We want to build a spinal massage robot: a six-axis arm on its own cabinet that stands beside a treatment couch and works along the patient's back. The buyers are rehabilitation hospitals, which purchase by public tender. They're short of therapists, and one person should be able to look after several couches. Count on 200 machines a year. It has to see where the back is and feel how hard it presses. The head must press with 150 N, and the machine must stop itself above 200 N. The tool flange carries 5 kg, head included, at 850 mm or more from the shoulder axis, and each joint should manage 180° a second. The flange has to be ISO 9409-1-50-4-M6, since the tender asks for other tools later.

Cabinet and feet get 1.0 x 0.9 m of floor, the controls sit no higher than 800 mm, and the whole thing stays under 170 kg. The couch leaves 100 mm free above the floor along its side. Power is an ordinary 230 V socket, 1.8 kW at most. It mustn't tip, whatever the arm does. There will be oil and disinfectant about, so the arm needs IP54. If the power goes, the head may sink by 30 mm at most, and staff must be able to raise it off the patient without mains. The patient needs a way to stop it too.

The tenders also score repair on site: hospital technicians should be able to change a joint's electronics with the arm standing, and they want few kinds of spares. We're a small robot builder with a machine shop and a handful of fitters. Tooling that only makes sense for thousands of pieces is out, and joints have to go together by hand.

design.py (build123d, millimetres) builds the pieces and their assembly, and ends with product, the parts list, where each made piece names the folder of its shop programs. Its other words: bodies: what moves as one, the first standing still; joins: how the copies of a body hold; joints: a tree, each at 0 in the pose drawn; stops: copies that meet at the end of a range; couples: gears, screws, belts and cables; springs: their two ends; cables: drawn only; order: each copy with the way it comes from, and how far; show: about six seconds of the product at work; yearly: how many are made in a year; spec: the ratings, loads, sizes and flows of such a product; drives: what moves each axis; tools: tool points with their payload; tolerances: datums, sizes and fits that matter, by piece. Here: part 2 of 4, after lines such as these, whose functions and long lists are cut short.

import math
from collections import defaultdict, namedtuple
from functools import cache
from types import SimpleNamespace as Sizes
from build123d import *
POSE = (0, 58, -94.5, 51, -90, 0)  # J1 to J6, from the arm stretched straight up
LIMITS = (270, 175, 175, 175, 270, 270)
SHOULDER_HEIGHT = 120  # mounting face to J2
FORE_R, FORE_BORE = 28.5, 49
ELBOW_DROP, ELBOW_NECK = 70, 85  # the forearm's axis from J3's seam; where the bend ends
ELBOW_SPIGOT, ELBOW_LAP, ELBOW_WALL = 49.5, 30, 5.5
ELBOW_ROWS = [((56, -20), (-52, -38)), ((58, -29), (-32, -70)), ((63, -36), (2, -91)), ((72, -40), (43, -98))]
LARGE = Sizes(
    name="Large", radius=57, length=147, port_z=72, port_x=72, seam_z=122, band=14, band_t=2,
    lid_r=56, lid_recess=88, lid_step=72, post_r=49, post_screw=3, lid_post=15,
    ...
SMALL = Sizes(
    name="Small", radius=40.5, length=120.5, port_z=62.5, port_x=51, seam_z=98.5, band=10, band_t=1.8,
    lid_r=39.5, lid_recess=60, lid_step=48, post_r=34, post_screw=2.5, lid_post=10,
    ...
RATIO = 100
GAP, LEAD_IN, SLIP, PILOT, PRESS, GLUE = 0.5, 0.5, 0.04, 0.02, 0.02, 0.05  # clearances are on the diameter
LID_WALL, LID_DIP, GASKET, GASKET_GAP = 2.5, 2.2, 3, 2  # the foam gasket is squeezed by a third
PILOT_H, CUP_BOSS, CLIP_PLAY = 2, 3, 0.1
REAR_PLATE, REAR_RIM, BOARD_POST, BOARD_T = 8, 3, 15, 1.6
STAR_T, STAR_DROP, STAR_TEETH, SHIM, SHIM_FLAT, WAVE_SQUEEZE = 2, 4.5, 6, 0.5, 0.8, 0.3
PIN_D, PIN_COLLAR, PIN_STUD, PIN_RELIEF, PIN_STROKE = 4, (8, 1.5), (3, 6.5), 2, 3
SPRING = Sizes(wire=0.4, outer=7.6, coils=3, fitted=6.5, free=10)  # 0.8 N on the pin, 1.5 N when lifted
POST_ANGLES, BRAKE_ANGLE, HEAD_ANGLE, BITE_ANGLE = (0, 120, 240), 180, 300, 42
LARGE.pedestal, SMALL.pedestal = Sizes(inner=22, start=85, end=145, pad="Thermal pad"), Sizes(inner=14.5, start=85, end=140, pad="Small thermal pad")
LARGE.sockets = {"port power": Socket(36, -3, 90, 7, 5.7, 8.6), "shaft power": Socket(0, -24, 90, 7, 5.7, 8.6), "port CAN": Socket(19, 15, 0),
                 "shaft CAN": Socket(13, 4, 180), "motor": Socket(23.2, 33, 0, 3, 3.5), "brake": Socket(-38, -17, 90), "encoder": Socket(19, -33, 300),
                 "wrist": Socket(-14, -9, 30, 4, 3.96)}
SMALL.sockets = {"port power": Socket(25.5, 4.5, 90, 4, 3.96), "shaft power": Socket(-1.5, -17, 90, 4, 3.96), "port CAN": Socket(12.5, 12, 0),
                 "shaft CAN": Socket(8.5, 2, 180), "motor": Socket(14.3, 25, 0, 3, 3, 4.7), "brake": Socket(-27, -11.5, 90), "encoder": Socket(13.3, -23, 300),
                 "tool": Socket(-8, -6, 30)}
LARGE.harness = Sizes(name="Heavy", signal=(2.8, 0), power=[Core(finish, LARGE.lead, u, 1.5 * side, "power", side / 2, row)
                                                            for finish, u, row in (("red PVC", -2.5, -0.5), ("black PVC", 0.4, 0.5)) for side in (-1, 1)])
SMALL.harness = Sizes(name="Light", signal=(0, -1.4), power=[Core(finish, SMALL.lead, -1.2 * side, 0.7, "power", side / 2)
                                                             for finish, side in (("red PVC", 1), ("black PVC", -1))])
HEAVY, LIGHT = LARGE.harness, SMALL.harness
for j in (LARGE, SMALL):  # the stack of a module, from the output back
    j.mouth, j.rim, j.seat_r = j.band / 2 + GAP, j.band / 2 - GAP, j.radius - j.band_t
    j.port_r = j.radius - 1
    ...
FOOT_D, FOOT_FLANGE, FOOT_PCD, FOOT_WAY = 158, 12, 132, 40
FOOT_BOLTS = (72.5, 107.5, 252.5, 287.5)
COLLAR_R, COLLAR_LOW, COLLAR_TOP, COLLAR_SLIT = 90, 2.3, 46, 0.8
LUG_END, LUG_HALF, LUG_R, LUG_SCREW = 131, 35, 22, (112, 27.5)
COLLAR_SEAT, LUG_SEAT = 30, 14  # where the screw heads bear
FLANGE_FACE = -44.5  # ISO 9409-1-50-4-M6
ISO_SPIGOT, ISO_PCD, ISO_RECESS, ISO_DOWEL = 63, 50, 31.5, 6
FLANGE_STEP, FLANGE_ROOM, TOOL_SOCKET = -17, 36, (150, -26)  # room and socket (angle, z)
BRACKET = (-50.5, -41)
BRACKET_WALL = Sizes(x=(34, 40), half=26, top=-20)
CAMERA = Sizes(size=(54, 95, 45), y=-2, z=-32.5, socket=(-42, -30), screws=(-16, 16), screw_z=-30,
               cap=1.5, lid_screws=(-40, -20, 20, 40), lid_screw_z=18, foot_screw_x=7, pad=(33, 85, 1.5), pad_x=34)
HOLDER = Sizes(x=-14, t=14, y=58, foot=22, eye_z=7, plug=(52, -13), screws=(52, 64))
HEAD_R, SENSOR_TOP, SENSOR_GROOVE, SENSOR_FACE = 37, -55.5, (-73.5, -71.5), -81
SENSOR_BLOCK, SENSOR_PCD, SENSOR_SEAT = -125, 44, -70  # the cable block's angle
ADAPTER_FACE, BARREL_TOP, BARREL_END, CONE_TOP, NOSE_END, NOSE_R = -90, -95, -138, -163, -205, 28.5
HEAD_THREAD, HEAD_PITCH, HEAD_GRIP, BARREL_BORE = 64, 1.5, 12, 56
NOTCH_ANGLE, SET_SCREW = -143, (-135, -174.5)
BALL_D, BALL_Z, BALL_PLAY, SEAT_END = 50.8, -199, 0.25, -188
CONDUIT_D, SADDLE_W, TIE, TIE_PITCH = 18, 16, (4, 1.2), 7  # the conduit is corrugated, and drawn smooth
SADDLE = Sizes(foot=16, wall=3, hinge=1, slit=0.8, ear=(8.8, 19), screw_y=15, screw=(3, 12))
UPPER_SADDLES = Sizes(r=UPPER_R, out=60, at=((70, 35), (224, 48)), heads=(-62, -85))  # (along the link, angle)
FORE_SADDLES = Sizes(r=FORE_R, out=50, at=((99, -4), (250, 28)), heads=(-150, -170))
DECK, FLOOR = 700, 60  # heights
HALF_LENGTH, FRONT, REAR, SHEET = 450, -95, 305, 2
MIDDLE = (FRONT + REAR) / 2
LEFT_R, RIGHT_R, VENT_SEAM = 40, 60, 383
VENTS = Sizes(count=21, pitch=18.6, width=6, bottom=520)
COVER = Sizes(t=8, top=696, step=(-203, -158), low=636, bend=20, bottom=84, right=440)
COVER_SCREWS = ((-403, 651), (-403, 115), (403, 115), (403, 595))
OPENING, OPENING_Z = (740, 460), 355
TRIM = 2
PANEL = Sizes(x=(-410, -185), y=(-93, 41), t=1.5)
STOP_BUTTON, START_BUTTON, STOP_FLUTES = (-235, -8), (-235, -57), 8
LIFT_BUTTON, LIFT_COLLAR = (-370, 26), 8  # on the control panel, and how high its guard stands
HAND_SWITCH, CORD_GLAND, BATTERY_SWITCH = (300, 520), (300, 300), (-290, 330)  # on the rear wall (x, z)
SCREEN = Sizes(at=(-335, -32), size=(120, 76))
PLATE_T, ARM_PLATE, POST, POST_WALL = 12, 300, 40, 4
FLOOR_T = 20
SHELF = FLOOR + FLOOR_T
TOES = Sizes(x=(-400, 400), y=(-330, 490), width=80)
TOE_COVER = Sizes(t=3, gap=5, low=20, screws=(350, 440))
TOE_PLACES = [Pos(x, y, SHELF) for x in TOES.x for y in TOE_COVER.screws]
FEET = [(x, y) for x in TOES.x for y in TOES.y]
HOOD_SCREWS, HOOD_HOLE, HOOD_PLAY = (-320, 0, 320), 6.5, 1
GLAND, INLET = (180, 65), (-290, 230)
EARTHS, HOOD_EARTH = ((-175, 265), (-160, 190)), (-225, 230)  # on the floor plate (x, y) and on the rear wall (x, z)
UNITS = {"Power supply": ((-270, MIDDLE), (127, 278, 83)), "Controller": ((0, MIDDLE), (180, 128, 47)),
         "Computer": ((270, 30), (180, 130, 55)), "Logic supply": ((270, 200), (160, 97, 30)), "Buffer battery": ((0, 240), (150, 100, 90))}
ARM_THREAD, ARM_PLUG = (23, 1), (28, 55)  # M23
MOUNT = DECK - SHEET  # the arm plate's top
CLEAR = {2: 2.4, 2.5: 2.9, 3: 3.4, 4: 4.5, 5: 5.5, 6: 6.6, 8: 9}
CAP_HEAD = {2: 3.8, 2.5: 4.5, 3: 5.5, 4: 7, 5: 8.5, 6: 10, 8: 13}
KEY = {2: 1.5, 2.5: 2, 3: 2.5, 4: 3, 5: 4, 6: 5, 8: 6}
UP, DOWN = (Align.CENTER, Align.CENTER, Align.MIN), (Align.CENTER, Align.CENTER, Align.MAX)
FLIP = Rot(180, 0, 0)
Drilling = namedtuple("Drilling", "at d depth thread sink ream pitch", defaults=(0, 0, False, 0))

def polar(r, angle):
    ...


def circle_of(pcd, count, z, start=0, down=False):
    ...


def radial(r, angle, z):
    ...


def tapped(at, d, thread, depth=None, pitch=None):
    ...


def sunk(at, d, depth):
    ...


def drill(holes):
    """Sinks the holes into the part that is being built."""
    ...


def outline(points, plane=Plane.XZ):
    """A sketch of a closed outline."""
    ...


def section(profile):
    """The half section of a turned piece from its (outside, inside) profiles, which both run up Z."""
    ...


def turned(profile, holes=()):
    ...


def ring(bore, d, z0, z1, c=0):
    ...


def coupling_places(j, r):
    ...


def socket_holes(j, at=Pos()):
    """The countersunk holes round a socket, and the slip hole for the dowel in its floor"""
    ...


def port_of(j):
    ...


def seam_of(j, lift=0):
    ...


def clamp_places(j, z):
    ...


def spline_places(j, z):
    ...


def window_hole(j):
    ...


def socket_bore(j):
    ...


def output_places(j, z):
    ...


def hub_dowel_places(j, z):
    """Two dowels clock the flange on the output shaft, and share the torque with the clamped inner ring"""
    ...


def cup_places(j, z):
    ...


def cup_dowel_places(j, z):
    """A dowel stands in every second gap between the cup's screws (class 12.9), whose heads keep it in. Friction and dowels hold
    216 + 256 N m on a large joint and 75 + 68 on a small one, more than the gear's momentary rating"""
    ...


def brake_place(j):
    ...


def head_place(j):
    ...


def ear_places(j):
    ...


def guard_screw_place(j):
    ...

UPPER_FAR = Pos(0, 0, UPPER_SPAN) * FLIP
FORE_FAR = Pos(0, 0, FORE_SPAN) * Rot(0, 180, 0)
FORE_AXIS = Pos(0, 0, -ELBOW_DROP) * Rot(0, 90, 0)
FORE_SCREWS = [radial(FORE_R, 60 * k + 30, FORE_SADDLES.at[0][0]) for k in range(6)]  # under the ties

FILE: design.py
def elbow_bend(wall=0):
    """The bend from the socket to the neck, lofted through round sections."""
    rows = [((LARGE.port_r, -LARGE.socket - 2), (-LARGE.port_r, -LARGE.socket - 2)), *ELBOW_ROWS,
            ((ELBOW_NECK, FORE_R - ELBOW_DROP), (ELBOW_NECK, -FORE_R - ELBOW_DROP))]
    with BuildPart() as part:
        for (x0, z0), (x1, z1) in rows:
            inner, outer = Vector(x0, 0, z0), Vector(x1, 0, z1)
            with BuildSketch(Plane((inner + outer) / 2, x_dir=inner - outer, z_dir=(inner - outer).cross(Vector(0, -1, 0)))):
                Circle((inner - outer).length / 2 - wall)
        loft()
    return part.part


def elbow_room():
    """The cored way through the elbow, less the ledge that the output flange lands on"""
    ledge = -LARGE.socket - 8
    with BuildPart() as part:
        add(elbow_bend(ELBOW_WALL))
        split(bisect_by=Plane.XY.offset(ledge), keep=Keep.BOTTOM)
        split(bisect_by=Plane.YZ.offset(ELBOW_NECK - 10), keep=Keep.BOTTOM)
        with Locations((0, 0, ledge - 1)):
            Cylinder(LARGE.dowel_r - 6.5, 40, align=UP)
        with Locations(FORE_AXIS * Pos(0, 0, ELBOW_NECK - 11)):
            Cylinder(ELBOW_SPIGOT / 2 - ELBOW_WALL, 70, align=UP)
    return part.part


def elbow_holes():
    step = FORE_R - ELBOW_SPIGOT / 2
    return socket_holes(LARGE) + [tapped(FORE_AXIS * p * Pos(0, 0, -step), 3, ELBOW_WALL + 1) for p in FORE_SCREWS]


def make_elbow():
    j = LARGE
    with BuildPart() as part:
        add(elbow_bend())
        revolve(section(([(j.port_r, -j.socket - 2), (j.port_r, -j.band / 2), (j.seat_r, -j.band / 2), (j.seat_r, j.rim)], None)), Axis.Z)
        revolve(section((socket_bore(j), None)), Axis.Z, mode=Mode.SUBTRACT)
        with Locations(FORE_AXIS):  # the spigot that is bonded into the tube
            r = (ELBOW_SPIGOT - GLUE) / 2
            add(turned(([(r, ELBOW_NECK), (r, ELBOW_NECK + ELBOW_LAP, LEAD_IN)], None)))
        add(elbow_room(), mode=Mode.SUBTRACT)
        drill(elbow_holes())
    return part.part


# ================================================================ foot and collar
J1_SEAM = SHOULDER_HEIGHT - LARGE.port_z


def foot_profile():
    j, z = LARGE, J1_SEAM
    return ([(FOOT_D / 2, 0, LEAD_IN), (FOOT_D / 2, FOOT_FLANGE, LEAD_IN), (j.radius, FOOT_FLANGE), (j.radius, z - j.band / 2, 0.3),
             (j.seat_r, z - j.band / 2), (j.seat_r, z + j.rim)],
            [(j.spigot / 2, 0, 1), (j.spigot / 2, z - j.socket - 9), (j.dowel_r - 6.5, z - j.socket - 9), (j.dowel_r - 6.5, z - j.socket, LEAD_IN),
             (j.spigot / 2, z - j.socket), (j.spigot / 2, z + j.rim, LEAD_IN)])


def foot_holes():
    return socket_holes(LARGE, Pos(0, 0, J1_SEAM)) + [Drilling(Pos(*polar(FOOT_PCD / 2, a), FOOT_FLANGE), CLEAR[8], FOOT_FLANGE + 1) for a in FOOT_BOLTS]


def make_foot():
    return turned(foot_profile(), foot_holes())


def collar_holes(side):
    """Two counterbores from above, and the cross screw: sunk into the front half, tapped into the rear."""
    bolts = [Pos(*polar(FOOT_PCD / 2, a), COLLAR_TOP) for a in FOOT_BOLTS if polar(1, a)[1] * side > 0]
    cross = Pos(LUG_SCREW[0], -LUG_HALF if side < 0 else COLLAR_SLIT / 2, LUG_SCREW[1]) * Rot(90, 0, 0)
    return ([Drilling(p, 15, COLLAR_TOP - COLLAR_SEAT) for p in bolts] + [Drilling(p, CLEAR[8], COLLAR_TOP - FOOT_FLANGE + 1) for p in bolts],
            [Drilling(cross, 11, LUG_HALF - LUG_SEAT), Drilling(cross, CLEAR[6], LUG_HALF)] if side < 0 else [tapped(cross, 6, 13)])


def collar_bore():
    j = LARGE
    return [(FOOT_D / 2 + 1, 0), (FOOT_D / 2 + 1, FOOT_FLANGE), (j.radius + 0.1, FOOT_FLANGE), (j.radius + 0.1, J1_SEAM - j.band / 2 - 1),
            (j.radius + 0.8, J1_SEAM - j.band / 2 - 1), (j.radius + 0.8, COLLAR_TOP)]


def collar_sketch(side):
    with BuildSketch(Plane.XY.offset(COLLAR_LOW)) as sketch:
        Circle(COLLAR_R)
        with Locations((LUG_END / 2, 0)):
            Rectangle(LUG_END, 2 * LUG_HALF)
        with Locations((0, side * (COLLAR_SLIT / 2 - LUG_END))):
            Rectangle(3 * LUG_END, 2 * LUG_END, mode=Mode.SUBTRACT)
    return sketch.sketch


def collar(side):
    with BuildPart() as part:
        extrude(collar_sketch(side), COLLAR_TOP - COLLAR_LOW, dir=(0, 0, 1))
        fillet(part.edges().filter_by(Axis.Y).group_by(Axis.X)[-1].sort_by(Axis.Z)[-1], LUG_R)
        revolve(section((collar_bore(), None)), Axis.Z, mode=Mode.SUBTRACT)
        drill(sum(collar_holes(side), []))
    return part.part


def make_front_collar():
    return collar(-1)


def make_rear_collar():
    return collar(1)


# ================================================================ the tool
def iso_places(z):
    return circle_of(ISO_PCD, 4, z, 45, down=True)


def tool_flange_profile():
    j = SMALL
    return ([(ISO_SPIGOT / 2, FLANGE_FACE, LEAD_IN), (ISO_SPIGOT / 2, FLANGE_STEP - 3), (j.port_r, FLANGE_STEP, -2), (j.port_r, -j.band / 2),
             (j.seat_r, -j.band / 2), (j.seat_r, j.rim)],
            [(0, FLANGE_FACE + 11), (FLANGE_ROOM / 2, FLANGE_FACE + 11), (FLANGE_ROOM / 2, -j.socket, LEAD_IN), (j.spigot / 2, -j.socket), (j.spigot / 2, j.rim, LEAD_IN)])


TOOL_RECESS = [(ISO_RECESS / 2 + LEAD_IN, FLANGE_FACE), (ISO_RECESS / 2, FLANGE_FACE + LEAD_IN), (ISO_RECESS / 2, FLANGE_FACE + 6)]
SOCKET_PLACE = radial(ISO_SPIGOT / 2, *TOOL_SOCKET)


def tool_flange_holes():
    return [*socket_holes(SMALL), *(tapped(p, 6, 11.5) for p in iso_places(FLANGE_FACE)),
            Drilling(Pos(ISO_PCD / 2, 0, FLANGE_FACE) * FLIP, ISO_DOWEL, 8, ream=True), tapped(SOCKET_PLACE, 8, 9, 15, 1)]


def make_tool_flange():
    outside, inside = tool_flange_profile()
    with BuildPart() as part:
        revolve(outline([(0, FLANGE_FACE), *outside, *inside[::-1]]), Axis.Z)
        revolve(section((TOOL_RECESS, None)), Axis.Z, mode=Mode.SUBTRACT)
        drill(tool_flange_holes())
    return part.part


def stack_holes(top, depth):
    """Four M6 and the dowel pass through what lies under the flange"""
    return [*(Drilling(p * FLIP, CLEAR[6], depth) for p in iso_places(top)), Drilling(Pos(ISO_PCD / 2, 0, top), ISO_DOWEL + 0.1, depth)]


def bracket_sketch():
    with BuildSketch(Plane.XY.offset(BRACKET[0])) as sketch:
        Circle(HEAD_R)
        with Locations((BRACKET_WALL.x[1] / 2, 0)):
            Rectangle(BRACKET_WALL.x[1], 2 * BRACKET_WALL.half)
        with Locations((HOLDER.x, (HOLDER.y + HOLDER.foot / 2) / 2)):
            Rectangle(HOLDER.t, HOLDER.y + HOLDER.foot / 2)
        fillet([v for v in sketch.vertices() if abs(math.hypot(v.X, v.Y) - HEAD_R) < 0.01], 5)
    return sketch.sketch


CAMERA_SCREWS = [Pos(BRACKET_WALL.x[0], y, CAMERA.screw_z) * Rot(0, -90, 0) for y in CAMERA.screws]
HOLDER_SCREWS = [Pos(HOLDER.x, y, BRACKET[0]) * FLIP for y in HOLDER.screws]


def bracket_holes():
    return stack_holes(FLANGE_FACE, 7), [sunk(p, 4, 7) for p in CAMERA_SCREWS] + [sunk(p, 4, 10) for p in HOLDER_SCREWS]


def make_camera_bracket():
    wall = BRACKET_WALL
    with BuildPart() as part:
        extrude(bracket_sketch(), BRACKET[1] - BRACKET[0])
        with Locations((sum(wall.x) / 2, 0, BRACKET[1])):
            Box(wall.x[1] - wall.x[0], 2 * wall.half, wall.top - BRACKET[1], align=UP)
        drill([Drilling(Pos(0, 0, BRACKET[1]), ISO_SPIGOT + 0.1, BRACKET[1] - FLANGE_FACE), *sum(bracket_holes(), [])])
    return part.part


def holder_outline():
    """In (y, z): a post with the eye for the conduit at its top."""
    y0, y1, r = HOLDER.y - HOLDER.foot / 2, HOLDER.y + HOLDER.foot / 2, CONDUIT_D / 2 + 3.5
    return [(y0, BRACKET[1]), (y1, BRACKET[1]), (y1, HOLDER.plug[1] - 4, -8), (HOLDER.y + r, HOLDER.eye_z - 8, -8), (HOLDER.y + r, HOLDER.eye_z + r, -r),
            (HOLDER.y - r, HOLDER.eye_z + r, -r), (HOLDER.y - r, HOLDER.eye_z - 6, -8), (HOLDER.plug[0] - 10, HOLDER.plug[1] + 6, -8),
            (HOLDER.plug[0] - 10, HOLDER.plug[1] - 8, -8), (y0, HOLDER.plug[1] - 18, -8)]


EYE_SCREW = Pos(HOLDER.x, HOLDER.y, HOLDER.eye_z + CONDUIT_D / 2 + 3.5)  # its tip sits in a groove of the conduit


def holder_holes():
    face = HOLDER.x + HOLDER.t / 2
    return ([Drilling(Pos(face, HOLDER.y, HOLDER.eye_z) * Rot(0, 90, 0), CONDUIT_D + 0.5, HOLDER.t), tapped(Pos(face, *HOLDER.plug) * Rot(0, 90, 0), 14, HOLDER.t + 2, HOLDER.t + 4, 1)],
            [tapped(Pos(HOLDER.x, y, BRACKET[1]) * FLIP, 4, 8) for y in HOLDER.screws] + [tapped(EYE_SCREW, 3, 4.5, 6)])


def make_conduit_holder():
    with BuildPart() as part:
        extrude(outline(holder_outline(), Plane.YZ.offset(HOLDER.x)), HOLDER.t / 2, both=True)
        drill(sum(holder_holes(), []))
    return part.part


def spacer_profile():
    return ring(ISO_RECESS, 2 * HEAD_R - 2, SENSOR_TOP, BRACKET[0], 0.3)


def make_sensor_spacer():
    return turned(spacer_profile(), stack_holes(BRACKET[0], 6))


def sensor_threads():
    return [Drilling(p, 5, 10) for p in circle_of(SENSOR_PCD, 4, SENSOR_FACE, down=True)]


def make_force_sensor():
    low, high = SENSOR_GROOVE
    with BuildPart() as part:
        revolve(section(([(HEAD_R, SENSOR_FACE, 0.4), (HEAD_R, low), (HEAD_R - 3, low), (HEAD_R - 3, high), (HEAD_R, high), (HEAD_R, SENSOR_TOP, 0.4)], None)), Axis.Z)
        block = radial(HEAD_R + 3.5, SENSOR_BLOCK, (high + SENSOR_TOP) / 2)
        with Locations(block):  # the cable block and its four screws
            Box(15, 18, 8, align=DOWN)
        drill([Drilling(block * Pos(u, v), 2.2, 1.2) for u in (-5, 5) for v in (-5.5, 5.5)])
        drill([*(h for p in iso_places(SENSOR_SEAT) for h in (Drilling(p, CLEAR[6], 15), Drilling(p * FLIP, 11, 12))), *sensor_threads(),
               Drilling(Pos(ISO_PCD / 2, 0, SENSOR_TOP), ISO_DOWEL + 0.02, 6), Drilling(Pos(0, 0, SENSOR_FACE) * FLIP, 25, 3)])
    return part.part


def male_thread(shoulder):
    """A threaded spigot that hangs under a shoulder, with its relief"""
    r, root = HEAD_THREAD / 2, HEAD_THREAD / 2 - 1.2
    return [(r, shoulder - HEAD_GRIP, 1.2), (r, shoulder - 3), (root, shoulder - 3), (root, shoulder)]


def female_thread(face, deep, relief=3):
    """Its seat, from the floor of the relief up to the face"""
    r = HEAD_THREAD / 2
    return [(r + 0.3, face - deep), (r + 0.3, face - deep + relief), (r, face - deep + relief), (r, face, 0.3)]


def adapter_profile():
    pilot = (25 - SLIP) / 2
    return ([*male_thread(BARREL_TOP), (HEAD_THREAD / 2, BARREL_TOP), (HEAD_THREAD / 2, ADAPTER_FACE), (HEAD_R, ADAPTER_FACE, 0.4), (HEAD_R, SENSOR_FACE, 0.4),
             (pilot, SENSOR_FACE), (pilot, SENSOR_FACE + 2.5, LEAD_IN)],
            [(BARREL_BORE / 2 - 0.5, BARREL_TOP - HEAD_GRIP, LEAD_IN), (BARREL_BORE / 2 - 0.5, ADAPTER_FACE), (8, ADAPTER_FACE), (8, SENSOR_FACE + 2.5)])


ADAPTER_SCREWS = circle_of(SENSOR_PCD, 4, ADAPTER_FACE, down=True)
NOTCH = (4, 2)  # for a hook spanner: wide, deep


def adapter_holes():
    return [Drilling(p, CLEAR[5], SENSOR_FACE - ADAPTER_FACE + 0.5) for p in ADAPTER_SCREWS]


def make_head_adapter():
    with BuildPart() as part:
        revolve(section(adapter_profile()), Axis.Z)
        with BuildSketch(Plane.XY.offset(ADAPTER_FACE)):
            with Locations(Rot(0, 0, NOTCH_ANGLE) * Pos(HEAD_R + 3, 0)):
                SlotOverall(2 * (3 + NOTCH[1]), NOTCH[0])
        extrude(amount=SENSOR_FACE - ADAPTER_FACE, mode=Mode.SUBTRACT)
        drill(adapter_holes())
    return part.part


def washer_profile():
    return ring(HEAD_THREAD + 0.2, 2 * HEAD_R + 0.4, BARREL_TOP, ADAPTER_FACE, 0.4)


def make_head_washer():
    return turned(washer_profile())


def barrel_profile():
    return ([*male_thread(BARREL_END), (HEAD_R, BARREL_END, 0.3), (HEAD_R, BARREL_TOP, 0.4)],
            [(BARREL_BORE / 2, BARREL_END - HEAD_GRIP, 0.3), (BARREL_BORE / 2, BARREL_TOP - HEAD_GRIP - 4), *female_thread(BARREL_TOP, HEAD_GRIP + 4)])


def make_head_barrel():
    return turned(barrel_profile())


SEAT_BORE, SEAT_FLANGE, NOSE_LIP = 54, 4, 1
# It presses the ball's seat down with 150 N, and lets it rise by 8 mm to the barrel's end: 200 N after 5 mm, 230 N at the stop. Drawn at rest
HEAD_SPRING = Sizes(wire=3.5, outer=34, free=86, rate=10, pocket=3, give=8)


def nose_profile():
    lip, floor = BALL_D / 2 - 0.25, BARREL_END - HEAD_GRIP - SEAT_FLANGE - HEAD_SPRING.give
    return ([(NOSE_R, NOSE_END, -1), (HEAD_R, CONE_TOP), (HEAD_R, BARREL_END, 0.3)],
            [(lip, NOSE_END), (lip, NOSE_END + NOSE_LIP), (SEAT_BORE / 2, NOSE_END + NOSE_LIP), (SEAT_BORE / 2, floor, LEAD_IN),
             *female_thread(BARREL_END, HEAD_GRIP + SEAT_FLANGE + HEAD_SPRING.give, 3 + HEAD_SPRING.give)])


SET_SCREW_PLACE = radial(SEAT_BORE / 2 - 1.2 + 6, *SET_SCREW)  # its tip runs in the seat's groove, and keeps seat and ball in the nose


def nose_holes():
    return [tapped(radial(HEAD_R - 1.5, *SET_SCREW), 3, 10, 12)]


def make_head_nose():
    return turned(nose_profile(), nose_holes())


SEAT_CUP, SEAT_HOLE = BALL_D / 2 + 0.05, 12


def liner_profile():
    """The ball touches only PTFE: it rolls on cloth, and cannot wedge in the lip, whose 11 degrees are twice the friction angle"""
    r, bore, low = SEAT_BORE / 2 - 0.05, BALL_D / 2 + 0.2, NOSE_END + NOSE_LIP
    return [(r, low, 0.3), (r, SEAT_END)], [(BALL_D / 2 - 0.45, low), (bore, BALL_Z - 2.5), (bore, SEAT_END, 0.3)]


def make_ball_liner():
    return turned(liner_profile())


def seat_profile():
    r, top, pocket = SEAT_BORE / 2 - 0.1, BARREL_END - HEAD_GRIP - HEAD_SPRING.give, (HEAD_SPRING.outer + GAP) / 2
    return ([(r, SEAT_END, LEAD_IN), (r, top - SEAT_FLANGE), (HEAD_THREAD / 2 - 1.5, top - SEAT_FLANGE), (HEAD_THREAD / 2 - 1.5, top, 0.3)],
            [(SEAT_HOLE / 2, SEAT_END), (SEAT_HOLE / 2, top - HEAD_SPRING.pocket), (pocket, top - HEAD_SPRING.pocket), (pocket, top, LEAD_IN)])


def make_ball_seat():
    with BuildPart() as part:
        revolve(section(seat_profile()), Axis.Z)
        with Locations((0, 0, BALL_Z + BALL_PLAY)):
            Sphere(SEAT_CUP, mode=Mode.SUBTRACT)
        with BuildSketch(Plane(radial(SEAT_BORE / 2, SET_SCREW[0], SET_SCREW[1] - HEAD_SPRING.give / 2))):  # the seat screw's groove
            SlotOverall(HEAD_SPRING.give + 5, 3.4)
        extrude(amount=-2, mode=Mode.SUBTRACT)
    return part.part


def make_head_spring():
    """It stands in the seat's pocket, and between the heads of the adapter's screws"""
    s = HEAD_SPRING
    return turned(ring(s.outer - 2 * s.wire, s.outer, BARREL_END - HEAD_GRIP - s.give - s.pocket, ADAPTER_FACE))


def make_ball():
    with BuildPart() as part:
        Sphere(BALL_D / 2)
    return part.part


CAMERA_BACK = BRACKET_WALL.x[1]
CAMERA_SOCKET = Pos(CAMERA_BACK, *CAMERA.socket) * Rot(0, -90, 0)


def camera_threads():
    return [Drilling(Pos(CAMERA_BACK, y, CAMERA.screw_z) * Rot(0, -90, 0), 4, 8) for y in CAMERA.screws]


def make_camera():
    deep, long, high = CAMERA.size
    hexagon = hex_bar(15, 4)
    with BuildPart() as part:
        with Locations((CAMERA_BACK + deep / 2, CAMERA.y, CAMERA.z)):
            Box(deep, long, high)
        fillet(part.edges().filter_by(Axis.Y), 3)
        chamfer(part.faces().filter_by(Axis.Y).edges(), 0.8)
        with BuildSketch(Plane.XY.offset(CAMERA.z + high / 2)):  # the raised plate on its top
            with Locations((CAMERA_BACK + CAMERA.pad_x, CAMERA.y)):
                RectangleRounded(*CAMERA.pad[:2], 2)
        extrude(amount=CAMERA.pad[2])
        for side in (-1, 1):  # the seams of the end caps
            with BuildSketch(Plane((CAMERA_BACK + deep / 2, CAMERA.y + side * long / 2, CAMERA.z), (1, 0, 0), (0, side, 0))):
                RectangleRounded(deep - 2 * CAMERA.cap, high - 2 * CAMERA.cap, 2)
                RectangleRounded(deep - 2 * CAMERA.cap - 1, high - 2 * CAMERA.cap - 1, 1.5, mode=Mode.SUBTRACT)
            extrude(amount=-0.6, mode=Mode.SUBTRACT)
        heads = [Pos(CAMERA_BACK, CAMERA.y + y, CAMERA.z + side * CAMERA.lid_screw_z) * Rot(0, -90, 0) for y in CAMERA.lid_screws for side in (-1, 1)]
        heads += [Pos(CAMERA_BACK + CAMERA.foot_screw_x, CAMERA.y + y, CAMERA.z - high / 2) * FLIP for y in CAMERA.lid_screws]
        drill([Drilling(p, 4.8, 2.2) for p in heads])  # the screws of back and underside
        with Locations(*(p * Pos(0, 0, -2.2) for p in heads)):
            add(cap_screw(2, 3))
        with Locations(CAMERA_SOCKET):  # M12 socket with its hexagon and coupling nut
            add(hexagon)
            Cylinder(7.2, 22, align=UP)
        drill([Drilling(CAMERA_SOCKET * Pos(0, 0, 22), 12, 9), *camera_threads()])
        drill([Drilling(Pos(CAMERA_BACK + deep / 2, CAMERA.y + y, CAMERA.z - high / 2) * FLIP, d, 1.5) for y, d in ((-32, 14), (-10, 10), (10, 12), (32, 14))])  # lenses
    return part.part


def hex_bar(flats, length):
    with BuildPart() as part:
        with BuildSketch():
            RegularPolygon(flats / 2, 6, major_radius=False)
        extrude(amount=length)
    return part.part


def make_camera_plug():
    return turned(([(6, -8), (6, 0), (8, 0), (9.5, 3), (9.5, 42, -6), (5, 52), (4, 56)], None))


def make_sensor_coupling():
    return turned(([(4.5, -14), (7, -9), (7, HOLDER.t / 2), (8.5, HOLDER.t / 2), (8.5, 20, 1), (5, 20), (4, 27)], None))


def make_tool_socket():
    return turned(([(4, -8), (4, 0), (5, 0), (5, 3), (4, 3), (4, 8)], [(2.5, -8), (2.5, 8)]))


# ================================================================ conduit saddles and ties
def tie_loop(s, grow):
    """The way of a tie round the tube and over the saddle's foot, so much further out."""
    crest, r0 = 4, 10
    shift = s.r + crest - r0
    turn = math.degrees(math.acos((s.r - r0) / shift))
    (ax, ay), (bx, by) = polar(s.r + grow, turn), polar(r0 + grow, turn)
    with BuildSketch() as sketch:
        with BuildLine():
            ThreePointArc((ax, ay), (-s.r - grow, 0), (ax, -ay))
            Line((ax, -ay), (shift + bx, -by))
            ThreePointArc((shift + bx, -by), (s.r + crest + grow, 0), (shift + bx, by))
            Line((shift + bx, by), (ax, ay))
        make_face()
    return sketch.sketch


def saddle_screw_place(s):
    return Pos(s.out + SADDLE.ear[0] / 2, SADDLE.screw_y) * Rot(0, 90, 0)


def saddle(s):
    """A block with a cap that hinges at one seam; a screw across the other draws it onto the conduit."""
    r, bore, (thick, reach) = CONDUIT_D / 2 + SADDLE.wall, CONDUIT_D / 2 + 0.05, SADDLE.ear
    with BuildPart() as part:
        with BuildSketch():
            with Locations((s.out / 2, 0)):
                Rectangle(s.out, SADDLE.foot)
            with Locations((s.out, 0)):
                Circle(r)
                Rectangle(r, 2 * r, align=(Align.MAX, Align.CENTER))
                Rectangle(thick, reach, align=(Align.CENTER, Align.MIN))
                Circle(bore, mode=Mode.SUBTRACT)
                Rectangle(SADDLE.slit, reach, align=(Align.CENTER, Align.MIN), mode=Mode.SUBTRACT)
            with Locations((s.out, -bore - SADDLE.hinge)):
                Rectangle(SADDLE.slit, r, align=(Align.CENTER, Align.MAX), mode=Mode.SUBTRACT)
            Circle(s.r, mode=Mode.SUBTRACT)
        extrude(amount=SADDLE_W / 2, both=True)
        drill([Drilling(saddle_screw_place(s), CLEAR[SADDLE.screw[0]], thick)])
        with Locations((0, 0, -TIE_PITCH / 2), (0, 0, TIE_PITCH / 2)):  # tunnels for the ties
            add(tie_band(s, TIE[0] + 0.6, TIE[1] + 0.6), mode=Mode.SUBTRACT)
    return part.part


def tie_band(s, width, thick):
    with BuildPart() as part:
        extrude(tie_loop(s, thick), width / 2, both=True)
        extrude(tie_loop(s, 0), width / 2, both=True, mode=Mode.SUBTRACT)
    return part.part


def tie(s):
    with BuildPart() as part:
        add(tie_band(s, *TIE))
        with Locations(radial(s.r + 0.3, s.heads[0], 0)):
            Box(TIE[0] + 2, 6, 4.5, align=UP)
    return part.part


def make_upper_saddle():
    return saddle(UPPER_SADDLES)


def make_fore_saddle():
    return saddle(FORE_SADDLES)

def make_conduit_gland():
    with BuildPart() as part:
        Cylinder(10, 10, align=DOWN)
        Cylinder(13, 14, align=UP)
        with Locations((0, 0, 14)):
            Sphere(13)
            Cylinder(12.5, 40, rotation=(0, -90, 0), align=UP)
        drill([Drilling(Pos(-40, 0, 14) * Rot(0, -90, 0), CONDUIT_D + 0.5, 44), Drilling(Pos(0, 0, -10) * FLIP, 15, 26)])
    return part.part


# ================================================================ cabinet; its pieces are drawn where they stand
INNER = (FRONT + SHEET, REAR - SHEET)
POST_LENGTH = MOUNT - PLATE_T - SHELF
FLOOR_SIZE = (2 * HALF_LENGTH - 20, INNER[1] - INNER[0] - HOOD_PLAY)  # air comes in at both ends


EARTH_PLACES, STUD_PLACE = [Pos(x, y, SHELF) for x, y in EARTHS], Pos(HOOD_EARTH[0], REAR, HOOD_EARTH[1]) * Rot(90, 0, 0)
EARTH_STACK, LUG_REACH = (0.6, 0.8), 16  # toothed washer and lug


def unit_places(name):
    (x, y), (long, wide, _) = UNITS[name]
    return [Pos(x + side * (long / 2 + 7), y + side * (wide / 2 - 15), SHELF) for side in (-1, 1)]


def hood_places(y, side):
    return [Pos(x, y, FLOOR + FLOOR_T / 2) * Rot(-90 * side, 0, 0) for x in HOOD_SCREWS]


def floor_holes():
    return [*(tapped(Pos(x, y, SHELF), 12, FLOOR_T + 4)._replace(sink=13) for x, y in FEET), *(tapped(p, 4, 8) for n in UNITS for p in unit_places(n)),
            *(tapped(p, 5, 10) for p in [*EARTH_PLACES, *TOE_PLACES]), *(tapped(p, 5, 10) for side in (-1, 1) for p in hood_places(MIDDLE + side * FLOOR_SIZE[1] / 2, side))]


def make_floor_plate():
    with BuildPart() as part:
        with BuildSketch(Plane.XY.offset(FLOOR)):
            with Locations((0, MIDDLE)):
                Rectangle(*FLOOR_SIZE)
            with Locations(*((x, sum(TOES.y) / 2) for x in TOES.x)):
                SlotCenterToCenter(TOES.y[1] - TOES.y[0], TOES.width, rotation=90)
        extrude(amount=FLOOR_T)
        drill(floor_holes())
    return part.part


def make_post():
    with BuildPart() as part:
        with BuildSketch():
            RectangleRounded(POST, POST, 6)
            RectangleRounded(POST - 2 * POST_WALL, POST - 2 * POST_WALL, 6 - POST_WALL, mode=Mode.SUBTRACT)
        extrude(amount=POST_LENGTH)
        drill(POST_VENT)
    return part.part


POST_VENT = [Drilling(radial(POST / 2, 0, POST), 4, POST_WALL + 1)]
ARM_PLATE_SIZE = (ARM_PLATE, INNER[1] - INNER[0] - 8)


def arm_plate_holes():
    return [tapped(Pos(*polar(FOOT_PCD / 2, a), MOUNT), 8, PLATE_T + 3) for a in FOOT_BOLTS]


def make_arm_plate():
    with BuildPart() as part:
        with BuildSketch(Plane.XY.offset(MOUNT - PLATE_T)):
            with Locations((0, MIDDLE)):
                RectangleRounded(*ARM_PLATE_SIZE, 6)
            Circle(FOOT_WAY / 2, mode=Mode.SUBTRACT)
        extrude(amount=PLATE_T)
        drill(arm_plate_holes())
    return part.part


TOP_HOLES = [((0, 0), FOOT_D + 4), (STOP_BUTTON, 16.3), (START_BUTTON, 19.3), (LIFT_BUTTON, 19.3), (GLAND, 20.4)]
# The skin is screwed to the router by these: under the collar's lug and the control panel (x, y), and at the foot of its leg (y, z),
# where the hood also hangs for coating
HOLDING = Sizes(d=HOOD_HOLE, deck=((110, -20), (110, 20), (-200, 20)), leg=[(MIDDLE + y, SHELF + 10) for y in (-100, 100)])


def across(points, y0, y1):
    """Extrudes an outline in (x, z) from y0 to y1."""
    extrude(outline(points, Plane.XZ.offset(-y0)), y1 - y0, dir=(0, 1, 0))


def make_top_skin():
    x, t = -HALF_LENGTH, SHEET
    with BuildPart() as part:
        across([(x, FLOOR), (x + t, FLOOR), (x + t, DECK - t, t - LEFT_R), (VENT_SEAM, DECK - t), (VENT_SEAM, DECK), (x, DECK, -LEFT_R)], *INNER)
        with BuildSketch(Plane.XY.offset(MOUNT)):
            for at, d in TOP_HOLES:
                with Locations(at):
                    Circle(d / 2)
            with Locations(SCREEN.at):
                RectangleRounded(*(v + 0.6 for v in SCREEN.size), 2)
            with Locations(*HOLDING.deck):
                Circle(HOLDING.d / 2)
        extrude(amount=t, mode=Mode.SUBTRACT)
        drill([Drilling(Pos(x, y, z) * Rot(0, -90, 0), HOLDING.d, t) for y, z in HOLDING.leg])
    return part.part


VENT_START = VENT_SEAM + GAP


def make_vent_skin():
    x, t, low = HALF_LENGTH, SHEET, VENTS.bottom + VENTS.width / 2
    with BuildPart() as part:
        across([(x - t, FLOOR), (x, FLOOR), (x, DECK, -RIGHT_R), (VENT_START, DECK), (VENT_START, DECK - t), (x - t, DECK - t, t - RIGHT_R)], *INNER)
        with BuildSketch(Plane.XY.offset(low)):
            with Locations((x, MIDDLE)), GridLocations(0, VENTS.pitch, 1, VENTS.count):
                SlotOverall(2 * RIGHT_R, VENTS.width)
        extrude(amount=DECK - low, mode=Mode.SUBTRACT)
        with BuildSketch(Plane.YZ.offset(x - t)):  # the slots' lower ends
            with Locations((MIDDLE, low)), GridLocations(VENTS.pitch, 0, VENTS.count, 1):
                Circle(VENTS.width / 2)
        extrude(amount=t, mode=Mode.SUBTRACT)
    return part.part


NOTCH_HALF = TOES.width / 2 + 1  # the walls ride over the toes
TOE_NOTCHES = [p for x in TOES.x for p in ((x - NOTCH_HALF, FLOOR), (x - NOTCH_HALF, SHELF + 1), (x + NOTCH_HALF, SHELF + 1), (x + NOTCH_HALF, FLOOR))]
WALL_OUTLINE = [(-HALF_LENGTH, FLOOR), *TOE_NOTCHES, (HALF_LENGTH, FLOOR), (HALF_LENGTH, DECK, -RIGHT_R), (-HALF_LENGTH, DECK, -LEFT_R)]
CLINCH_D, INLET_CUT, INLET_EARS = 6.4, (28, 48), 40
INLET_SCREWS = [Pos(INLET[0] + side * INLET_EARS / 2, REAR, INLET[1]) * Rot(-90, 0, 0) for side in (-1, 1)]
CORD_PLACE, HAND_PLACE = (Pos(x, REAR, z) * Rot(-90, 0, 0) for x, z in (CORD_GLAND, HAND_SWITCH))
SWITCH_PLACE, SWITCH_BODY, SWITCH_NECK = Pos(BATTERY_SWITCH[0], INNER[1], BATTERY_SWITCH[1]) * Rot(-90, 0, 0), (40, 40, 36), (22, 14)


def make_front_wall():
    with BuildPart() as part:
        across(WALL_OUTLINE, FRONT, INNER[0])
        with BuildSketch(Plane.XZ.offset(-INNER[0])):  # service opening and screw holes
            with Locations((0, OPENING_Z)):
                RectangleRounded(*OPENING, 20)
            with Locations(*COVER_SCREWS):
                Circle(CLINCH_D / 2)
        extrude(amount=SHEET, mode=Mode.SUBTRACT)
        drill([Drilling(p, HOOD_HOLE, SHEET) for p in hood_places(FRONT, -1)])
    return part.part


def make_rear_wall():
    with BuildPart() as part:
        across(WALL_OUTLINE, INNER[1], REAR)
        with BuildSketch(Plane.XZ.offset(-REAR)):
            with Locations(INLET):
                RectangleRounded(*INLET_CUT, 1)
        extrude(amount=SHEET, mode=Mode.SUBTRACT)
        drill([Drilling(p, HOOD_HOLE, SHEET) for p in hood_places(REAR, 1)] + [Drilling(p, 3, SHEET) for p in INLET_SCREWS])
        drill([Drilling(STUD_PLACE * FLIP, 5, SHEET), Drilling(CORD_PLACE, 12.3, SHEET), Drilling(SWITCH_PLACE * FLIP, SWITCH_NECK[0] + 0.3, SHEET)])
    return part.part


def cover_edge(out=0):
    """The cover's stepped top from right to left, or a line so much outside it."""
    c, left = COVER, TRIM - HALF_LENGTH
    shift = out * math.tan(math.atan2(c.top - c.low, c.step[1] - c.step[0]) / 2)
    return [(c.right + out, c.low + out, -LEFT_R - out), (c.step[1] + shift, c.low + out, out - c.bend), (c.step[0] + shift, c.top + out, -c.bend - out),
            (left - out, c.top + out, TRIM - LEFT_R - out)]


def cover_outline():
    return [(TRIM - HALF_LENGTH, COVER.bottom, -10), (COVER.right, COVER.bottom, -10), *cover_edge()]


COVER_RECESS, COVER_HOLE = (18, 4), 7
COVER_PLACES = [Pos(x, FRONT - COVER.t, z) * Rot(90, 0, 0) for x, z in COVER_SCREWS]


def make_front_cover():
    with BuildPart() as part:
        across(cover_outline(), FRONT - COVER.t, FRONT)
        drill([h for p in COVER_PLACES for h in (Drilling(p, *COVER_RECESS), Drilling(p, COVER_HOLE, COVER.t))])
    return part.part


def trim_line(out):
    edge = cover_edge(out)
    return [(edge[0][0], COVER.low - LEFT_R - 10), *edge, (edge[-1][0], COVER.top - LEFT_R - 8)]


def make_toe_cover():
    """A folded sheet that bears a person's tread. It ends with the toes, and its skirts hang between them"""
    t, half, wide = TOE_COVER.t, TOES.x[1] - NOTCH_HALF, TOES.x[1] + TOES.width / 2
    front, back, low, top = REAR + TOE_COVER.gap, TOES.y[1] + TOES.width / 2, TOE_COVER.low, SHELF + t
    with BuildPart() as part:
        extrude(outline([(front, low), (front, top, -2 * t), (back, top, -2 * t), (back, low),
                         (back - t, low), (back - t, SHELF, -t), (front + t, SHELF, -t), (front + t, low)], Plane.YZ), half, both=True)
        for side in (-1, 1):  # the ends that lie on the toes
            extrude(outline([(side * half, front), (side * wide, front), (side * wide, back, -TOES.width / 2), (side * half, back)],
                            Plane.XY.offset(SHELF)), t, dir=(0, 0, 1))
        drill([Drilling(p * Pos(0, 0, t), HOOD_HOLE, t) for p in TOE_PLACES])
    return part.part


def make_trim():
    with BuildPart() as part:
        across(trim_line(TRIM) + trim_line(0)[::-1], FRONT - COVER.t, FRONT)
    return part.part


PANEL_MIDDLE, PANEL_SIZE = (sum(PANEL.x) / 2, sum(PANEL.y) / 2), (PANEL.x[1] - PANEL.x[0], PANEL.y[1] - PANEL.y[0])


def make_control_panel():
    with BuildPart() as part:
        with BuildSketch(Plane.XY.offset(DECK)):
            with Locations(PANEL_MIDDLE):
                RectangleRounded(*PANEL_SIZE, 2)
            for at, d in TOP_HOLES[1:4]:
                with Locations(at):
                    Circle(d / 2, mode=Mode.SUBTRACT)
            with Locations(SCREEN.at):
                RectangleRounded(*(v + 0.6 for v in SCREEN.size), 2, mode=Mode.SUBTRACT)
        extrude(amount=PANEL.t)
    return part.part


# ---------------------------------------------------------------- what is bought for the cabinet
def make_touch_panel():
    with BuildPart() as part:
        with BuildSketch():
            RectangleRounded(*SCREEN.size, 2)
        extrude(amount=SHEET + PANEL.t)
        Box(*(v + 16 for v in SCREEN.size), 14, align=DOWN)
    return part.part


def make_stop_body():
    return turned(([(7, -38), (7, -16), (8, -16), (8, 0), (12.5, 0), (12.5, 3.5, 1), (6, 3.5), (6, 5)], None))


def make_stop_cap():
    with BuildPart() as part:
        revolve(section(([(6, 5), (13, 5, 0.8), (13, 13, -3), (6, 14.5)], None)), Axis.Z)
        with PolarLocations(18, STOP_FLUTES):
            Cylinder(6, 15, align=UP, mode=Mode.SUBTRACT)
    return part.part


def make_start_button():
    return turned(([(8, -32), (8, -16), (9.5, -16), (9.5, 0), (12, 0), (12, 2, 1.2), (8, 2), (8, 1.4), (7.5, 1.4), (7.5, 2.2)], None))


def make_lift_button():
    return turned(([(8, -32), (8, -16), (9.5, -16), (9.5, 0), (13, 0), (13, LIFT_COLLAR, 0.6), (11, LIFT_COLLAR), (10, 1.4), (7.5, 1.4), (7.5, 2.2)], None))


def make_battery_switch():
    d, long = SWITCH_NECK
    with BuildPart() as part:
        Box(*SWITCH_BODY, align=DOWN)
        Cylinder(d / 2, long, align=UP)
        drill([Drilling(Pos(0, 0, long), 10.2, long)])
    return part.part


def make_battery_key():
    with BuildPart() as part:
        Cylinder(5, SWITCH_NECK[1] + 4, align=UP)
        with Locations((0, 0, SWITCH_NECK[1] + 1)):
            Box(20, 5, 16, align=UP)
    return part.part


HAND_SIZE = (32, 100, 22)


def make_hand_switch():
    wide, long, high = HAND_SIZE
    with BuildPart() as part:
        Box(wide, long, high, align=UP)
        fillet(part.edges().filter_by(Axis.Y), 7)
        with Locations(Pos(0, -long / 2, high / 2) * Rot(90, 0, 0)):
            Cylinder(8, 6, align=UP)
    return part.part


def make_cord_gland():
    with BuildPart() as part:
        revolve(section(([(6, -8), (6, 0), (7, 0), (7, 20, -4)], None)), Axis.Z)
        add(hex_bar(15, 4))
        drill([Drilling(Pos(0, 0, 20), 4, 28)])
    return part.part


def panel_nut(d, pitch, flats):
    with BuildPart() as part:
        add(hex_bar(flats, 4))
        Cylinder(d / 2, 4, align=UP, mode=Mode.SUBTRACT)
    return part.part


def make_machine_foot():
    return turned(([(30, 0, -2), (30, 12, -3), (15, 22), (15, FLOOR, 1), (6, FLOOR), (6, SHELF - 2, 1)], None))


def unit(name):
    (x, y), (long, wide, high) = UNITS[name]
    with BuildPart() as part:
        with Locations((x, y, SHELF)):
            Box(long, wide, high, align=UP)
            Box(long + 28, wide, 2, align=UP)
        drill([Drilling(p * Pos(0, 0, 2), CLEAR[4], 2) for p in unit_places(name)])
    return part.part


def unit_spot(name, u, v, w):
    """A terminal on a unit, in halves of its length and width and in its height."""
    (x, y), (long, wide, high) = UNITS[name]
    return x + u * long / 2, y + v * wide / 2, SHELF + w * high


ARM_SOCKET = Pos(*unit_spot("Controller", 0, -0.5, 1)) * Pos(0, 0, 10)


def make_controller():
    with BuildPart() as part:
        add(unit("Controller"))
        with Locations(ARM_SOCKET):
            Cylinder(ARM_PLUG[0] / 2, 10, align=DOWN)
        drill([Drilling(ARM_SOCKET, ARM_THREAD[0], 10)])
    return part.part


def make_arm_plug():
    r, (d, long) = ARM_THREAD[0] / 2, ARM_PLUG
    return turned(([(r, -8, 0.5), (r, 0), (d / 2, 0), (d / 2, 20, 1), (r, 20), (r, long, 3)], None))


def make_mains_inlet():  # IEC 60320 C14 with switch and fuse
    with BuildPart() as part:
        Box(INLET_EARS + 9, INLET_CUT[1] + 8, 3, align=UP)
        Box(*(v - 0.6 for v in INLET_CUT), 28, align=DOWN)
        with Locations((0, 10, 3)):
            Box(24.5, 16.5, 17, align=DOWN, mode=Mode.SUBTRACT)
        with Locations((0, -14, 3)):
            Box(19, 12, 3, align=UP)
        drill([Drilling(Pos(side * INLET_EARS / 2, 0, 3), CLEAR[3], 3) for side in (-1, 1)])
    return part.part


# ================================================================ standard parts
def screw(profile, key, top, deep):
    with BuildPart() as part:
        revolve(section((profile, None)), Axis.Z)
        with BuildSketch(Plane.XY.offset(top)):
            RegularPolygon(key / 2, 6, major_radius=False)
        extrude(amount=-deep, mode=Mode.SUBTRACT)
    return part.part


def cap_screw(d, length):  # ISO 4762
    return screw([(d / 2, -length, 0.12 * d), (d / 2, 0), (CAP_HEAD[d] / 2, 0), (CAP_HEAD[d] / 2, d, 0.1 * d)], KEY[d], d, 0.55 * d)


def sunk_screw(d, length):  # ISO 10642
    return screw([(d / 2, -length, 0.1 * d), (d / 2, -0.62 * d), (1.12 * d, 0)], 0.6 * d, 0, 0.44 * d)


def button_screw(d, length):  # ISO 7380
    return screw([(d / 2, -length, 0.12 * d), (d / 2, 0), (0.95 * d, 0), (0.95 * d, 0.25 * d, -0.2 * d), (0.38 * d, 0.55 * d)], 0.6 * d, 0.55 * d, 0.35 * d)


def set_screw(d, length):  # ISO 4026
    return screw([(d / 2, -length, 0.12 * d), (d / 2, 0)], d / 2, 0, d / 2)


def dowel(d, length):  # ISO 2338
    return turned(([(d / 2, 0, 0.1 * d), (d / 2, length, 0.1 * d)], None))


def make_earth_washer():  # DIN 6798 A
    return turned(ring(5.3, 10, 0, EARTH_STACK[0]))


def make_earth_stud():
    return turned(([(2.5, 0), (2.5, 12, 0.6)], None))


def nut(d, flats, high):  # ISO 4032
    with BuildPart() as part:
        add(hex_bar(flats, high))
        Cylinder(d / 2, high, align=UP, mode=Mode.SUBTRACT)
    return part.part


def make_earth_lug():
    with BuildPart() as part:
        with BuildSketch():
            Circle(5)
            with Locations((0, -LUG_REACH / 2)):
                Rectangle(4, LUG_REACH)
            Circle(5.3 / 2, mode=Mode.SUBTRACT)
        extrude(amount=EARTH_STACK[1])
        with Locations(Pos(0, -LUG_REACH, 2.2) * Rot(-90, 0, 0)):
            Cylinder(2.2, 7, align=UP)
    return part.part


def make_clinch_nut():
    return turned(([(CLINCH_D / 2, -0.9), (CLINCH_D / 2, 0), (4.35, 0), (4.35, 2)], [(2.5, -0.9), (2.5, 2)]))


# ================================================================ where everything stands
places, bodies = defaultdict(list), {"base": []}
pieces, joins, joints, couples, stops, springs, drives, cables = {}, [], [], [], [], [], [], []


def put(piece, body, *where):
    """Sets copies of a piece on a body, and gives their names."""
    names = [f"{piece}-{len(places[piece]) + k + 1}" for k in range(len(where))]
    places[piece] += where
    bodies.setdefault(body, []).extend(names)
    return names


def copies(piece, shape):
    return [place * shape for place in places[piece]]


def spot(frame, x=0, y=0, z=0):
    return (frame * Pos(x, y, z)).position


def way(frame, x=0, y=0, z=1):
    return spot(frame, x, y, z) - frame.position


def listed(v):
    return [round(a, 4) + 0 for a in v]


def step(names, direction=None, travel=40):
    return {"put": names, "from": listed(direction), "travel": travel} if direction is not None else {"put": names}


def screw_in(piece, body, where, travel=30):
    """Screws that each come along their own axis."""
    return [step(put(piece, body, p), way(p), travel) for p in where]


def join(a, b, how):
    joins.append([a[0], b[0], how])


def axis(name, on, moves, frame, **more):
    joints.append({"name": name, "type": "hinge", "on": on, "moves": moves, "at": listed(frame.position), "axis": listed(way(frame)), **more})


LINKS = ("base", "shoulder", "upper arm", "forearm", "wrist 1", "wrist 2", "tool")
FOOT = Pos(0, 0, MOUNT)
J1_OUT = FOOT * Pos(0, 0, J1_SEAM)
J1 = J1_OUT * Rot(0, 0, 180 + POSE[0])
J2_OUT = J1 * port_of(LARGE)
J2 = J2_OUT * Rot(0, 0, 180 + POSE[1])
UPPER = J2 * port_of(LARGE)
J3 = UPPER * UPPER_FAR * port_of(LARGE).inverse()
J3_OUT = J3 * Rot(0, 0, 180 + POSE[2])
FORE = J3_OUT * FORE_AXIS
J4 = FORE * FORE_FAR * port_of(SMALL).inverse()
J4_OUT = J4 * Rot(0, 0, 180 + POSE[3])
J5 = J4_OUT * port_of(SMALL).inverse()
J5_OUT = J5 * Rot(0, 0, 180 + POSE[4])
J6 = J5_OUT * port_of(SMALL).inverse()
TOOL = J6 * Rot(0, 0, POSE[5])
HERE = Pos()


def module(n, j, frame, out, link, out_link, harness):
    """Joint n: its pieces, joins, axes and drive. The housing lies on link, the output flange on out_link; harness runs through its shaft."""
    size, name, up = j.name + " ", f"J{n}", way(frame)
    spin, clutch, brake, down, far = name + " rotor", name + " clutch", name + " brake", -up, j.length + 20
    case = lambda piece, *where: put(piece, link, *(frame * p for p in where or [HERE]))
    turns = lambda piece, *where: put(piece, spin, *(frame * p for p in where or [HERE]))
    output = lambda piece, *where: put(piece, out_link, *(out * p for p in where or [HERE]))
    front, rear = Pos(0, 0, j.ball_z), Pos(0, 0, j.rear_ball_z)
    shell, flange, tube = case(size + "housing"), output(size + "output flange"), output(size + "output shaft")
    seal, cup, coils = case(size + "lip seal"), output(size + "flexspline"), case(size + "stator")
    shaft, magnets, wave = (turns(size + p) for p in ("rotor shaft", "rotor", "wave generator"))
    steady_inner, steady_outer = output(size + "steady inner ring", Pos(0, 0, j.steady_z)), turns(size + "steady outer ring", Pos(0, 0, j.steady_z))
    inner, outer = turns(size + "ball inner ring", front, rear), case(size + "ball outer ring", front, rear)
    front_plate, rear_plate, clamp = case(size + "front plate"), case(size + "rear plate"), case(size + "clamp ring")
    star, washer = put(size + "brake star", clutch, frame * Pos(0, 0, j.star_z)), turns(size + "wave washer")
    shims = turns(size + "friction washer", Pos(0, 0, j.star_z - SHIM), Pos(0, 0, j.star_z + STAR_T))
    clip, front_clip = turns(size + "circlip", Pos(0, 0, j.clip_z)), turns(size + "front circlip", Pos(0, 0, j.wave_z - j.wave_clip.t) * Rot(0, 0, 180))
    bore_clip = case(size + "bore circlip", Pos(0, 0, j.lock_z))
    pin, plunger = (put(p, brake, frame * brake_place(j)) for p in ("Brake pin", "Plunger"))
    solenoid, liner = case("Solenoid", brake_place(j)), output(size + "cable bush")
    cushion, bush = (case(p, brake_place(j) * Pos(0, 0, -REAR_PLATE)) for p in ("Brake cushion", "Pin bush"))
    pcb, grommet = (case(p, Pos(0, 0, j.board_z)) for p in (size + "board", harness.name + " board grommet"))
    window = case(size + "window grommet", window_hole(j).at)
    spring = case("Brake spring", brake_place(j) * Pos(0, 0, PIN_COLLAR[1]))
    motor_ring, output_ring = turns(size + "motor encoder ring"), output(size + "output encoder ring")
    key, hub_keys = output(size + "dowel", dowel_place(j)), output(size + "dowel", *hub_dowel_places(j, j.hub_z - j.dowel[1] / 2 + 1))
    cup_keys = output(size + "dowel", *cup_dowel_places(j, j.cup_z + CUP_BOSS - 0.2 - j.dowel[1]))
    pad = case(j.pedestal.pad)
    posts = lambda z: [Pos(*polar(j.post_r, a), z) for a in POST_ANGLES]
    # The rotor goes in from the front, and stands with its shaft's open end on the anvil while clutch and rear bearing are pressed on.
    # Cup, circular spline and output shaft follow as one group. Both come out the same way; the bonded stator stays where it is
    steps = [
        step(shell), step(window, way(frame, 1, 0, 0)), step(coils, up, far),
        step(case(size + "lead guard"), up, 60), step(case(size + "guard screw", guard_screw_place(j)), up, 50),
        {"group": name + " input", "steps": [
            step(shaft), step(steady_inner + steady_outer, up), step(magnets, up, 60),
            {"group": name + " fixed bearing", "steps": [step(front_plate), step([inner[0], outer[0]], up), step(bore_clip, up)]},
            step([f"@{name} fixed bearing"], down), step(wave, down), step(front_clip, down)]},
        step([f"@{name} input"], down, far), *(step(p, up, 60) for p in (washer, shims[:1], star, shims[1:], clip, [inner[1], outer[1]])),
        {"group": name + " gear", "steps": [
            step(tube), step(hub_keys, down), step(cup_keys, up, far), step(cup, up, far), step(output(size + "cup screw", *cup_places(j, j.cup_z + CUP_BOSS)), up, far),
            step(case(size + "circular spline"), up, far)]},
        step([f"@{name} gear"], down, far), step(case(size + "spline screw", *spline_places(j, j.spline_z)), down, 80),
        step(case(size + "crossed roller outer ring") + output(size + "crossed roller inner ring"), down),
        {"group": name + " seal", "steps": [step(clamp), step(seal, up)]}, step([f"@{name} seal"], down),
        step(case(size + "bearing screw", *clamp_places(j, j.mouth)), down),
        {"group": name + " output", "steps": [step(flange), step(key, down)]}, step([f"@{name} output"], down),
        step(output(size + "output screw", *output_places(j, j.pocket_z)), down, 50),
        {"group": name + " brake unit", "steps": [step(solenoid + plunger), step(spring, down), step(pin, down)]},
        {"group": name + " cushion", "steps": [step(cushion), step(bush, down)]},
        {"group": name + " rear", "steps": [step(rear_plate), step([f"@{name} cushion"], down), step([f"@{name} brake unit"], up), step(case("Read head", head_place(j)), up),
                                             step(case("Ear screw", *(p * Pos(0, 0, 2) for p in ear_places(j))), up)]},
        step([f"@{name} rear"], up, 60), step(case(size + "board post", *posts(j.rear_z + REAR_RIM)), up, 50),
        step(motor_ring, up), step(output_ring, up), step(liner, up), step(pad, up),
        {"group": name + " board", "steps": [step(pcb), step(grommet, up)]}, step([f"@{name} board"], up),
        step(case(size + "lid post", *posts(j.board_z + BOARD_T)), up)]
    closing = [step(case(size + "gasket", seam_of(j).location), up), step(case(size + "lid"), up),
               step(case(size + "lid screw", *posts(j.boss_z + LID_WALL)), up)]
    for a, b, how in ((seal, clamp, "press"), (coils, shell, "glue"), (key, flange, "press"), (magnets, shaft, "glue"),
                      *(([k], tube, "press") for k in hub_keys + cup_keys), (wave, shaft, "press"), (inner, shaft, "press"), (inner[1:], shaft, "press"),
                      (steady_outer, shaft, "press"), (steady_inner, tube, "glue"), (bush, cushion, "press"), (cushion, rear_plate, "press"),
                      (window, shell, "press"), (grommet, pcb, "press"),
                      (clip, shaft, "snap"), (front_clip, shaft, "snap"), (bore_clip, front_plate, "snap"),
                      (motor_ring, shaft, "glue"), (output_ring, tube, "glue"), (liner, tube, "glue"), (pad, rear_plate, "glue")):
        join(a, b, how)
    limit, drawn = LIMITS[n - 1], POSE[n - 1]
    axis(name, LINKS[n - 1], LINKS[n], frame, range=[-limit - drawn, limit - drawn], after={brake: PIN_STROKE})
    axis(spin, link, spin, frame)
    axis(clutch, spin, clutch, frame, holds_by=shims[:1] + star, after={brake: PIN_STROKE})
    axis(brake, link, brake, frame * brake_place(j), type="slide", range=[0, PIN_STROKE])
    couples.append({"follows": spin, "drive": name, "ratio": RATIO if link == LINKS[n] else -RATIO, "between": wave + cup, "unit": True})
    stops.extend([{"joint": brake, "at": 0, "between": pin + rear_plate}, {"joint": brake, "at": PIN_STROKE, "between": plunger + solenoid}])
    springs.append({"copy": spring[0], "from": [brake, listed(spot(frame * brake_place(j), z=PIN_COLLAR[1]))],
                    "to": [link, listed(spot(frame * brake_place(j), z=PIN_COLLAR[1] + SPRING.fitted))]})
    # Rated is the motor's steady torque through 100:1 at 80 %; peak is the gear's repeated peak, and on J6 the controller's limit
    drives.append({"joint": name, "by": coils + magnets, "rated": j.rated, "peak": 34 if n == 6 else j.peak, "speed": 180, "brake": True})
    return Sizes(j=j, frame=frame, out=out, link=link, out_link=out_link, shell=shell, build={"group": name, "steps": steps}, name=["@" + name], closing=closing)


def dowel_place(j):
    return Pos(j.dowel_r, 0, -j.socket - j.dowel[1] / 2 + 1)


def coupling(j, frame, link, socket):
    """The radial screws of a coupling, and the band that is stretched over them."""
    steps = screw_in(j.name + " coupling screw", link, [frame * p for p in coupling_places(j, j.seat_r)])
    cover = put(j.name + " band", link, frame)
    join(cover, socket, "press")  # it holds by its stretch
    return steps + [{"put": cover, "in_place": "opened"}]  # a closed ring, parked on the housing and rolled over the screws


M1, M2 = module(1, LARGE, J1, J1_OUT, "shoulder", "base", HEAVY), module(2, LARGE, J2, J2_OUT, "upper arm", "shoulder", HEAVY)
M3, M4 = module(3, LARGE, J3, J3_OUT, "upper arm", "forearm", LIGHT), module(4, SMALL, J4, J4_OUT, "forearm", "wrist 1", LIGHT)
M5, M6 = module(5, SMALL, J5, J5_OUT, "wrist 1", "wrist 2", LIGHT), module(6, SMALL, J6, TOOL, "wrist 2", "tool", LIGHT)
MODULES = (M1, M2, M3, M4, M5, M6)
X, Y, Z = Vector(1, 0, 0), Vector(0, 1, 0), Vector(0, 0, 1)
